**Hand-over note: university biochemistry core lab**

The lab measures DNA and protein solutions in spectrophotometers and rarely has enough sample to fill a standard cell. They want an open, reusable micro cuvette with a 10 mm light path. Yearly volume across this lab and our dealers: 5,000 cells.

What it must do:

- Fit their sprung holders, 12.65 to 13 mm square inside. The outside is therefore the standard cuvette: 12.5 mm square within 0.1, and 45 mm high within 0.2.
- Work in all their instruments. The beam centre is 8.5, 15 or 20 mm above the holder's floor, and the light patch is up to 8 mm wide and 10 mm high.
- Read correctly with 0.5 mL in any of them, and accept 0.6 mL. Samples stand open for up to half an hour between readings.
- Let no light reach the detector that has missed the sample. They read dark samples, up to an absorbance of 2.
- Add no more than 0.5% to the reading through error in the path.
- Pass light from 200 to 1,000 nm.
- Fill by hand from ordinary 200 µL pipette tips, about 1 mm across at the end. The opening should be at least 9 mm each way.
- Slide into the holder with 4 N or less, and come out again in wet gloves.
- Show at a glance which faces to hold. Either optical face may go to the front.
- Survive daily rinsing with water, ethanol and dilute bleach, and an occasional autoclave run at 121 °C, with nothing leaching into the sample.

The maker is a precision optical glass shop. It can lap and polish only open, flat faces, and the plate it stocks is 5 mm thick at most.

The designer's answer:

**Half a millilitre in front of a wide beam**

I start with where the liquid has to be. The lowest beam is centred at 8.5 mm and the highest at 20 mm, each 10 mm high, so one cell must show liquid from 3.5 to 25 mm above its foot. In an ordinary chamber, 10 by 10 mm inside, 0.5 mL stands only 5 mm deep. That doesn't cover even the lowest beam.

The path is fixed at 10 mm, so the chamber has to become narrow across the beam. With the chamber's floor at 2.5 mm, the liquid must be at least 22.5 mm high, and the widest slot that allows this is 500 / (10 × 22.5) = 2.2 mm. I take 2 mm. Each millimetre of height then holds 20 µL, and 0.5 mL reaches from 2.5 to 27.5 mm. That leaves 1 mm below the lowest patch and 2.5 mm above the highest for the meniscus. A 1 mm slot would need less sample, but it would halve the light and leave no room for a 1 mm tip.

A 2 mm slot in an 8 mm patch means that three quarters of the light meets the cell beside the sample. If the slot's walls were clear, that light would go straight through, and however dark the sample, the reading would stall near log(1 / 0.75) = 0.12. The lab wants 2. I could paint a mask on the front, but it would be wiped and bleached every day. So the walls themselves are opaque through their full 10 mm depth. The floor is opaque too, since it lies only 1 mm below the lowest patch and, if clear, would pass the beam's soft edge.

**The material, and what holds it together**

Ordinary optical glass stops passing light well above 200 nm, so the windows are clear UV quartz glass. The walls and floor are solid black quartz glass. It expands almost as clear quartz does, so the two can be fused without cracking.

Glue would be the easy joint, but it would touch the sample, and bleach, ethanol and 121 °C steam would all work on it. I fuse the cell instead: polished faces are wrung together and joined in a furnace with no filler. The sample then touches nothing but quartz.

A one-piece body with a slot cut into it would save seams, but the shop can't lap the inside of a closed slot. Every optical or sealing face must be open and flat while it is worked. That gives a core of flat-sided pieces, 10 mm deep, with a window over each open side.

**The core**

The floor block is 10 mm deep, 2.5 mm high and 2 mm thick, and stands between the two black walls. A bottom plate under the whole cell would also close the slot, but it would do nothing to set its width. The block's thickness is the slot's width, and its two seams set the walls parallel. One minute of arc of error there moves a wall by 35 × 0.00029 = 0.01 mm at the top of the slot. I ask for that parallelism, and a matt gauge at the top of the slot backs it up during fusing.

Each side of the slot has (12.5 − 2) / 2 = 5.25 mm to fill. One black bar would do it, but the plate stops at 5 mm, and dark sides wouldn't tell the user where to hold. So I split the width into a black wall of 4.55 mm and a side plate of 0.7 mm in clear quartz, ground matt so that it looks pale. The wall leaves 0.45 mm of the 5 mm plate for truing its two faces. A 1.25 mm side plate would cut the wall to 4.0 mm, and the mouth's slope would then run it out to a feather edge.

**Getting a tip into a 2 mm slot**

The top of each wall slopes back 4 mm over a height of 7.2 mm, or 29 degrees from upright. The slot thus opens to a mouth of 10 by 10 mm. A square ledge would be simpler, but it would stop the tip and hold stray drops. The slope starts 37.5 mm above the foot. A 0.6 mL sample reaches 32.5 mm, so it stays in the slot and shows only 20 mm² to the air.

The mouth's edge is broken by 0.3 mm all round, which opens it to 10.6 mm at the very rim and leaves 0.25 mm of flat black on each wall. All twelve outer edges carry 0.5 mm bevels. They resist chipping and lead the foot, 11.5 mm across its flat, into a 12.65 mm holder.

The windows have no free thickness: (12.5 − 10) / 2 = 1.25 mm. Both are the same, so either may face the lamp.

**Making and assembly**

At 5,000 cells a year the shop needs 10,000 each of windows, walls and side plates. All are plain shapes that can be diamond-sawn from plate and lapped in batches. The wall keeps one section through its depth, so its slope is one open flat. The floor block is sliced from black bar. Nothing but the quartz stock is bought in.

1. Stand the floor block in a jig, and wring a black wall to each side of it with the gauge between them at the top of the slot.
2. Wring a side plate to the back of each wall, then fuse and anneal.
3. Wax the gauge in, and grind, lap and polish the core's two open faces, 10.00 mm apart. They are worked as one, because a step between pieces would leak.
4. Take the gauge out, clean, wring on both windows, and fuse and anneal again.
5. Grind the sides, foot and rim through all the pieces, centred on the slot. Then cut the bevels and break the mouth's edge.

The wax in step 3 matters. Until the windows are on, only the floor block ties the walls together. A 10 N pinch at the top of the slot has a lever of 36 mm to the middle of the block, whose section modulus is 10 × 2.5² / 6 = 10.4 mm³. That is about 35 MPa in brittle glass, too much for handling. With the gauge waxed in, most of the pinch passes through the gauge. Step 4 takes it out before the windows are on, so the core must then be held by its foot alone, in a jig still to be designed.

**Against the brief**

- **Outside:** met. The sides are held to 12.5 ±0.04 mm, the width across the windows to ±0.03 and the height to 45 ±0.1. At worst, 0.11 mm of play is left in the smallest holder.
- **All three beams with 0.5 mL:** met, with liquid from 2.5 to 27.5 mm.
- **0.6 mL:** met, with the surface 12.5 mm below the rim. Evaporation over half an hour is to be tested.
- **Stray light:** the black reaches 5.55 mm each side of centre and the patch 4 mm, so the patch is covered even with 0.5 mm of play. Linearity up to an absorbance of 2 is to be tested.
- **Path:** met on tolerance. ±0.01 mm is 0.1%, and each cell is gauged after fusing.
- **200 to 1,000 nm:** to be tested by a scan of the finished cell.
- **Opening and tips:** the opening is met, 10 mm each way at its narrowest against 9, and the 1 mm end of a tip enters the 2 mm slot. Filling from an ordinary tip without trapped bubbles is to be tested, since it stops short of the floor.
- **Holder force:** I estimate up to 3 N going in, to be tested. For a 2 N pull out, with friction of 0.3 on two matt sides, the pinch is 2 / (2 × 0.3) = 3.3 N. The grip in wet gloves is also to be tested.
- **Faces to hold, either way round:** the two equal windows meet the second. Whether the matt sides look pale enough over the black walls, above all when wet, is to be tested.
- **Cleaning and autoclave:** met for rinsing and leaching, since the sample meets only quartz and there is no glue to attack. Leak-tightness after 121 °C cycles is to be tested, with slow cooling.

Some weak spots stay open. Surface tension keeps the last drops in the slot, so the cell needs several rinses and must drain upside down. An ordinary tip stops where it grows to 2 mm across, so reaching the floor takes a long gel-loading tip. The lab wants ordinary ones: if they trap bubbles, the funnel must start lower, and 0.6 mL leaves 5 mm for that. The slot passes only a quarter of the widest beam. At an absorbance of 2, 0.25% of that beam reaches the detector, so I must ask the lab whether every instrument can zero and read on so little. Turned by 90 degrees the cell blocks the beam, and nothing but its looks prevents that. If the matt sides turn out too dark, the side plates must change to opaque white quartz.

design.py (build123d, millimetres) builds the pieces and their assembly, and ends with product, the parts list, where each made piece names the folder of its shop programs. Its other words: bodies: what moves as one, the first standing still; joins: how the copies of a body hold; order: each copy with the way it comes from, and how far; yearly: how many are made in a year; spec: the ratings, loads, sizes and flows of such a product; tolerances: datums, sizes and fits that matter, by piece.

FILE: design.py
from build123d import *


BODY = 12.5  # standard cuvette, for a sprung holder of 12.65 to 13
HEIGHT = 45  # standard cuvette
PATH = 10  # between the windows: the depth of every piece of the core
SLOT = 2  # width of the sample chamber
MOUTH = 10  # between the tops of the funnel's slopes: square, so that the rim is even all round
FLOOR = 2.5  # foot to the chamber's floor
CHAMBER = 35  # floor to the funnel: 0.7 mL
SIDE = 0.7
BEVEL = 0.5  # on all twelve outer edges of the fused cell
BREAK = 0.3  # round the mouth of the fused cell, left by a pointed cone wheel

WINDOW = (BODY - PATH) / 2
WALL = (BODY - SLOT) / 2 - SIDE
THROAT = FLOOR + CHAMBER
FLARE = (MOUTH - SLOT) / 2
FUNNEL_TOP = HEIGHT - BREAK

STANDING = (Align.CENTER, Align.MIN, Align.MIN)  # all pieces are drawn flat, with the foot at y = 0


def make_window():
    """Polished clear plate; the wetted face is z = 0."""
    with BuildPart() as window:
        Box(BODY, HEIGHT, WINDOW, align=STANDING)
        chamfer(window.edges().group_by(Axis.Z)[-1], BEVEL)
        # The side plates' bevels run on over the corners.
        with BuildSketch() as outline:
            Rectangle(BODY, HEIGHT, align=STANDING[:2])
            chamfer(outline.vertices(), BEVEL)
        extrude(amount=WINDOW, mode=Mode.INTERSECT)
        # The mouth's break turns each corner in a quarter cone and runs on along the black wall.
        with BuildSketch(Plane.YZ):
            Polygon((FUNNEL_TOP, 0), (HEIGHT, 0), (HEIGHT, BREAK), align=None)
        extrude(amount=MOUTH / 2, both=True, mode=Mode.SUBTRACT)
        with Locations(Plane.XZ.offset(BREAK / 2 - HEIGHT)), GridLocations(MOUTH, 0, 2, 1):
            Cone(BREAK, 0, BREAK, mode=Mode.SUBTRACT)
    return window.part


def make_black_wall():
    """Opaque bar that masks the beam and slopes up to the rim; the wetted face is z = 0."""
    with BuildPart() as wall:
        with BuildSketch(Plane.YZ):
            Polygon((0, 0), (THROAT, 0), (FUNNEL_TOP, FLARE), (HEIGHT, FLARE + BREAK), (HEIGHT, WALL), (0, WALL), align=None)
        extrude(amount=PATH / 2, both=True)
    return wall.part


def make_floor_block():
    """Opaque floor that spaces the black walls; its two seams are lapped parallel."""
    with BuildPart() as block:
        Box(PATH, FLOOR, SLOT, align=STANDING)
    return block.part


def make_side_plate():
    """Flat frosted grip plate; the seam to its black wall is z = 0."""
    with BuildPart() as plate:
        Box(PATH, HEIGHT, SIDE, align=STANDING)
        chamfer(plate.edges().filter_by(Axis.X).group_by(Axis.Z)[-1], BEVEL)
    return plate.part


if __name__ == "__main__":
    window, wall, block, plate = make_window(), make_black_wall(), make_floor_block(), make_side_plate()
    upright = Rot(90, 0, 0)
    assembly = Compound(children=[
        Rot(0, 0, 90) * Pos(0, SLOT / 2, 0) * upright * block,  # Floor block-1
        *[Rot(0, 0, a) * Pos(0, -SLOT / 2, 0) * upright * wall for a in (90, -90)],  # Black wall
        *[Rot(0, 0, a) * Pos(0, SIDE - BODY / 2, 0) * upright * plate for a in (90, -90)],  # Side plate
        *[Rot(0, 0, a) * Pos(0, -PATH / 2, 0) * upright * window for a in (0, 180)],  # Window
    ])

CORE = ("Floor block-1", "Black wall-1", "Black wall-2", "Side plate-1", "Side plate-2")
PINCH = {"grip": "Side plate-1", "at": [BODY / 2, 0, THROAT]}  # by the frosted sides, above the holder
WEIGHT = 0.13  # N
INSERTION = 30  # depth of a usual holder
PATH_BAND = 0.01  # plus or minus
PLATE_BAND = 0.01  # plus or minus on each lapped thickness: the body stays within 0.03 across the windows
SIDE_BAND = 0.02  # plus or minus on each side, as ground on the fused cell
HEIGHT_BAND = 0.1  # plus or minus, from the foot as ground on the fused cell
# Faces that are wrung or pass the beam: Ra in microns, flatness in mm, and parallelism where two of them lie opposite.
# One minute of arc on the floor block moves the slot 0.01 at the throat.
OPTICAL = {"ra": 0.001, "flat": 0.0003, "parallel_arcmin": 1}
SEAM = {"place": PLATE_BAND, **OPTICAL}
SEAT = {"place": PATH_BAND, **OPTICAL}
GLOSSY = {"place": HEIGHT_BAND, "ra": 0.02}  # the wetted slopes and floor
SEATS = -PATH / 2, PATH / 2  # the faces of a core piece that take the windows

product = {
    "name": "Self-masking quartz micro cuvette, 10 mm path",
    "yearly": 5000,
    "pieces": {
        "Window": {"folder": "window", "material": "quartz glass", "finish": "clear"},
        "Black wall": {"folder": "black_wall", "material": "quartz glass", "finish": "black"},
        "Floor block": {"folder": "floor_block", "material": "quartz glass", "finish": "black"},
        "Side plate": {"folder": "side_plate", "material": "quartz glass", "finish": "frosted white"},
    },
    "bodies": {"cell": []},
    "joins": [
        *[["Floor block-1", f"Black wall-{n}", "weld"] for n in (1, 2)],
        *[[f"Side plate-{n}", f"Black wall-{n}", "weld"] for n in (1, 2)],
        *[[f"Window-{n}", copy, "weld"] for n in (1, 2) for copy in CORE],
    ],
    "order": [
        # The core is wrung against the floor and fence of a jig; a matt gauge, which does not fuse, holds the slot's width at the throat.
        {"put": ["Floor block-1"]},
        {"put": ["Black wall-1"], "from": [1, 0, 0], "travel": 10},
        {"put": ["Black wall-2"], "from": [-1, 0, 0], "travel": 10},
        {"put": ["Side plate-1"], "from": [1, 0, 0], "travel": 10},
        {"put": ["Side plate-2"], "from": [-1, 0, 0], "travel": 10},
        # It is fused; with the gauge waxed in, its two open faces are ground, lapped and polished as one; then the gauge comes out.
        {"put": ["Window-1"], "from": [0, -1, 0], "travel": 10},
        {"put": ["Window-2"], "from": [0, 1, 0], "travel": 10},
        # The windows are fused in a second run; then sides, foot, rim and bevels are ground as one, centred on the slot.
    ],
    "spec": {
        "size": [BODY, BODY, HEIGHT],
        "grams": 13,
        "mates": [["Window-1", "cuvette"]],
        "wetted": ["Window-1", "Window-2", *CORE],  # the side plates at the rim, in pouring
        "meets": ["water", "ethanol", "bleach", "autoclave"],
        "range_c": [5, 121],
        "celsius": [5, 121],
        "acts": [
            {"act": "lift", "mate": "bench", "from": 0, "to": 50, **PINCH,
             "by": ["weight"], "curve": [[0, WEIGHT], [50, WEIGHT]], "source": "worked"},
            {"act": "put the tip into the funnel and fill", "mate": "tip 200", "from": 0, "to": 15, "hold": "Side plate-1",
             "at": [0, 0, HEIGHT], "by": ["the tip sliding down a slope into the slot"],
             "curve": [[0, 0], [4, 0.1], [HEIGHT - THROAT, 0.1], [14, 0.1], [15, 0.2]], "source": "estimated"},
            {"act": "wipe a window", "mate": "lens tissue", "from": 0, "to": THROAT, "hold": "Side plate-1",
             "at": [0, -BODY / 2, THROAT], "by": ["drag of the tissue"],
             "curve": [[0, 0], [1, 1], [3, 0.8], [THROAT, 0.8]], "source": "estimated"},
            {"act": "push into the holder", "mate": "cuvette holder", "from": 0, "to": INSERTION, **PINCH,
             "by": ["drag of the holder's spring", "the holder's floor"],
             "curve": [[0, -WEIGHT], [5, -WEIGHT], [7, 2], [9, 1.4], [INSERTION - 0.5, 1.4], [INSERTION, 3]], "source": "estimated"},
            {"act": "pull out of the holder", "mate": "cuvette holder", "from": INSERTION, "to": 0, **PINCH,
             "by": ["drag of the holder's spring", "weight"],
             "curve": [[INSERTION, 2], [INSERTION - 1, 1.7], [7, 1.7], [5, WEIGHT], [0, WEIGHT]], "source": "estimated"},
            {"act": "lift to pour out and rinse", "mate": "bench", "from": 0, "to": 100, **PINCH,
             "by": ["weight"], "curve": [[0, WEIGHT], [100, WEIGHT]], "source": "worked"},
        ],
    },
    # The core's depth is the light path; the floor block's thickness is the slot's width.
    # Sides, foot and rim are ground through all pieces at once, so the window's width and height are the cell's.
    "tolerances": {
        "Black wall": {"datums": [[0, FLOOR, 0], [-PATH / 2, FLOOR, WALL / 2], [0, 0, WALL / 2]],
                       "features": [*[{"at": [x, FLOOR, WALL / 2], **SEAT} for x in SEATS],
                                    *[{"at": [0, FLOOR, z], **SEAM} for z in (0, WALL)],
                                    {"at": [0, (THROAT + FUNNEL_TOP) / 2, FLARE / 2], **GLOSSY}]},
        "Side plate": {"datums": [[0, FLOOR, 0], [-PATH / 2, FLOOR, SIDE / 2]],
                       "features": [*[{"at": [x, FLOOR, SIDE / 2], **SEAT} for x in SEATS],
                                    {"at": [0, FLOOR, 0], **SEAM}, {"at": [0, FLOOR, SIDE], "place": SIDE_BAND}]},
        "Floor block": {"datums": [[0, FLOOR / 2, 0], [-PATH / 2, FLOOR / 2, SLOT / 2], [0, 0, SLOT / 2]],
                        "features": [*[{"at": [x, FLOOR / 2, SLOT / 2], **SEAT} for x in SEATS],
                                     *[{"at": [0, FLOOR / 2, z], **SEAM} for z in (0, SLOT)],
                                     {"at": [0, FLOOR, SLOT / 2], **GLOSSY}]},
        "Window": {"datums": [[0, FLOOR, 0], [0, 0, BEVEL], [-BODY / 2, FLOOR, BEVEL]],
                   "features": [*[{"at": [0, FLOOR, z], **SEAM} for z in (0, WINDOW)],
                                {"at": [BODY / 2, FLOOR, BEVEL], "place": 2 * SIDE_BAND},
                                {"at": [0, HEIGHT, BEVEL], "place": HEIGHT_BAND}]},
    },
}
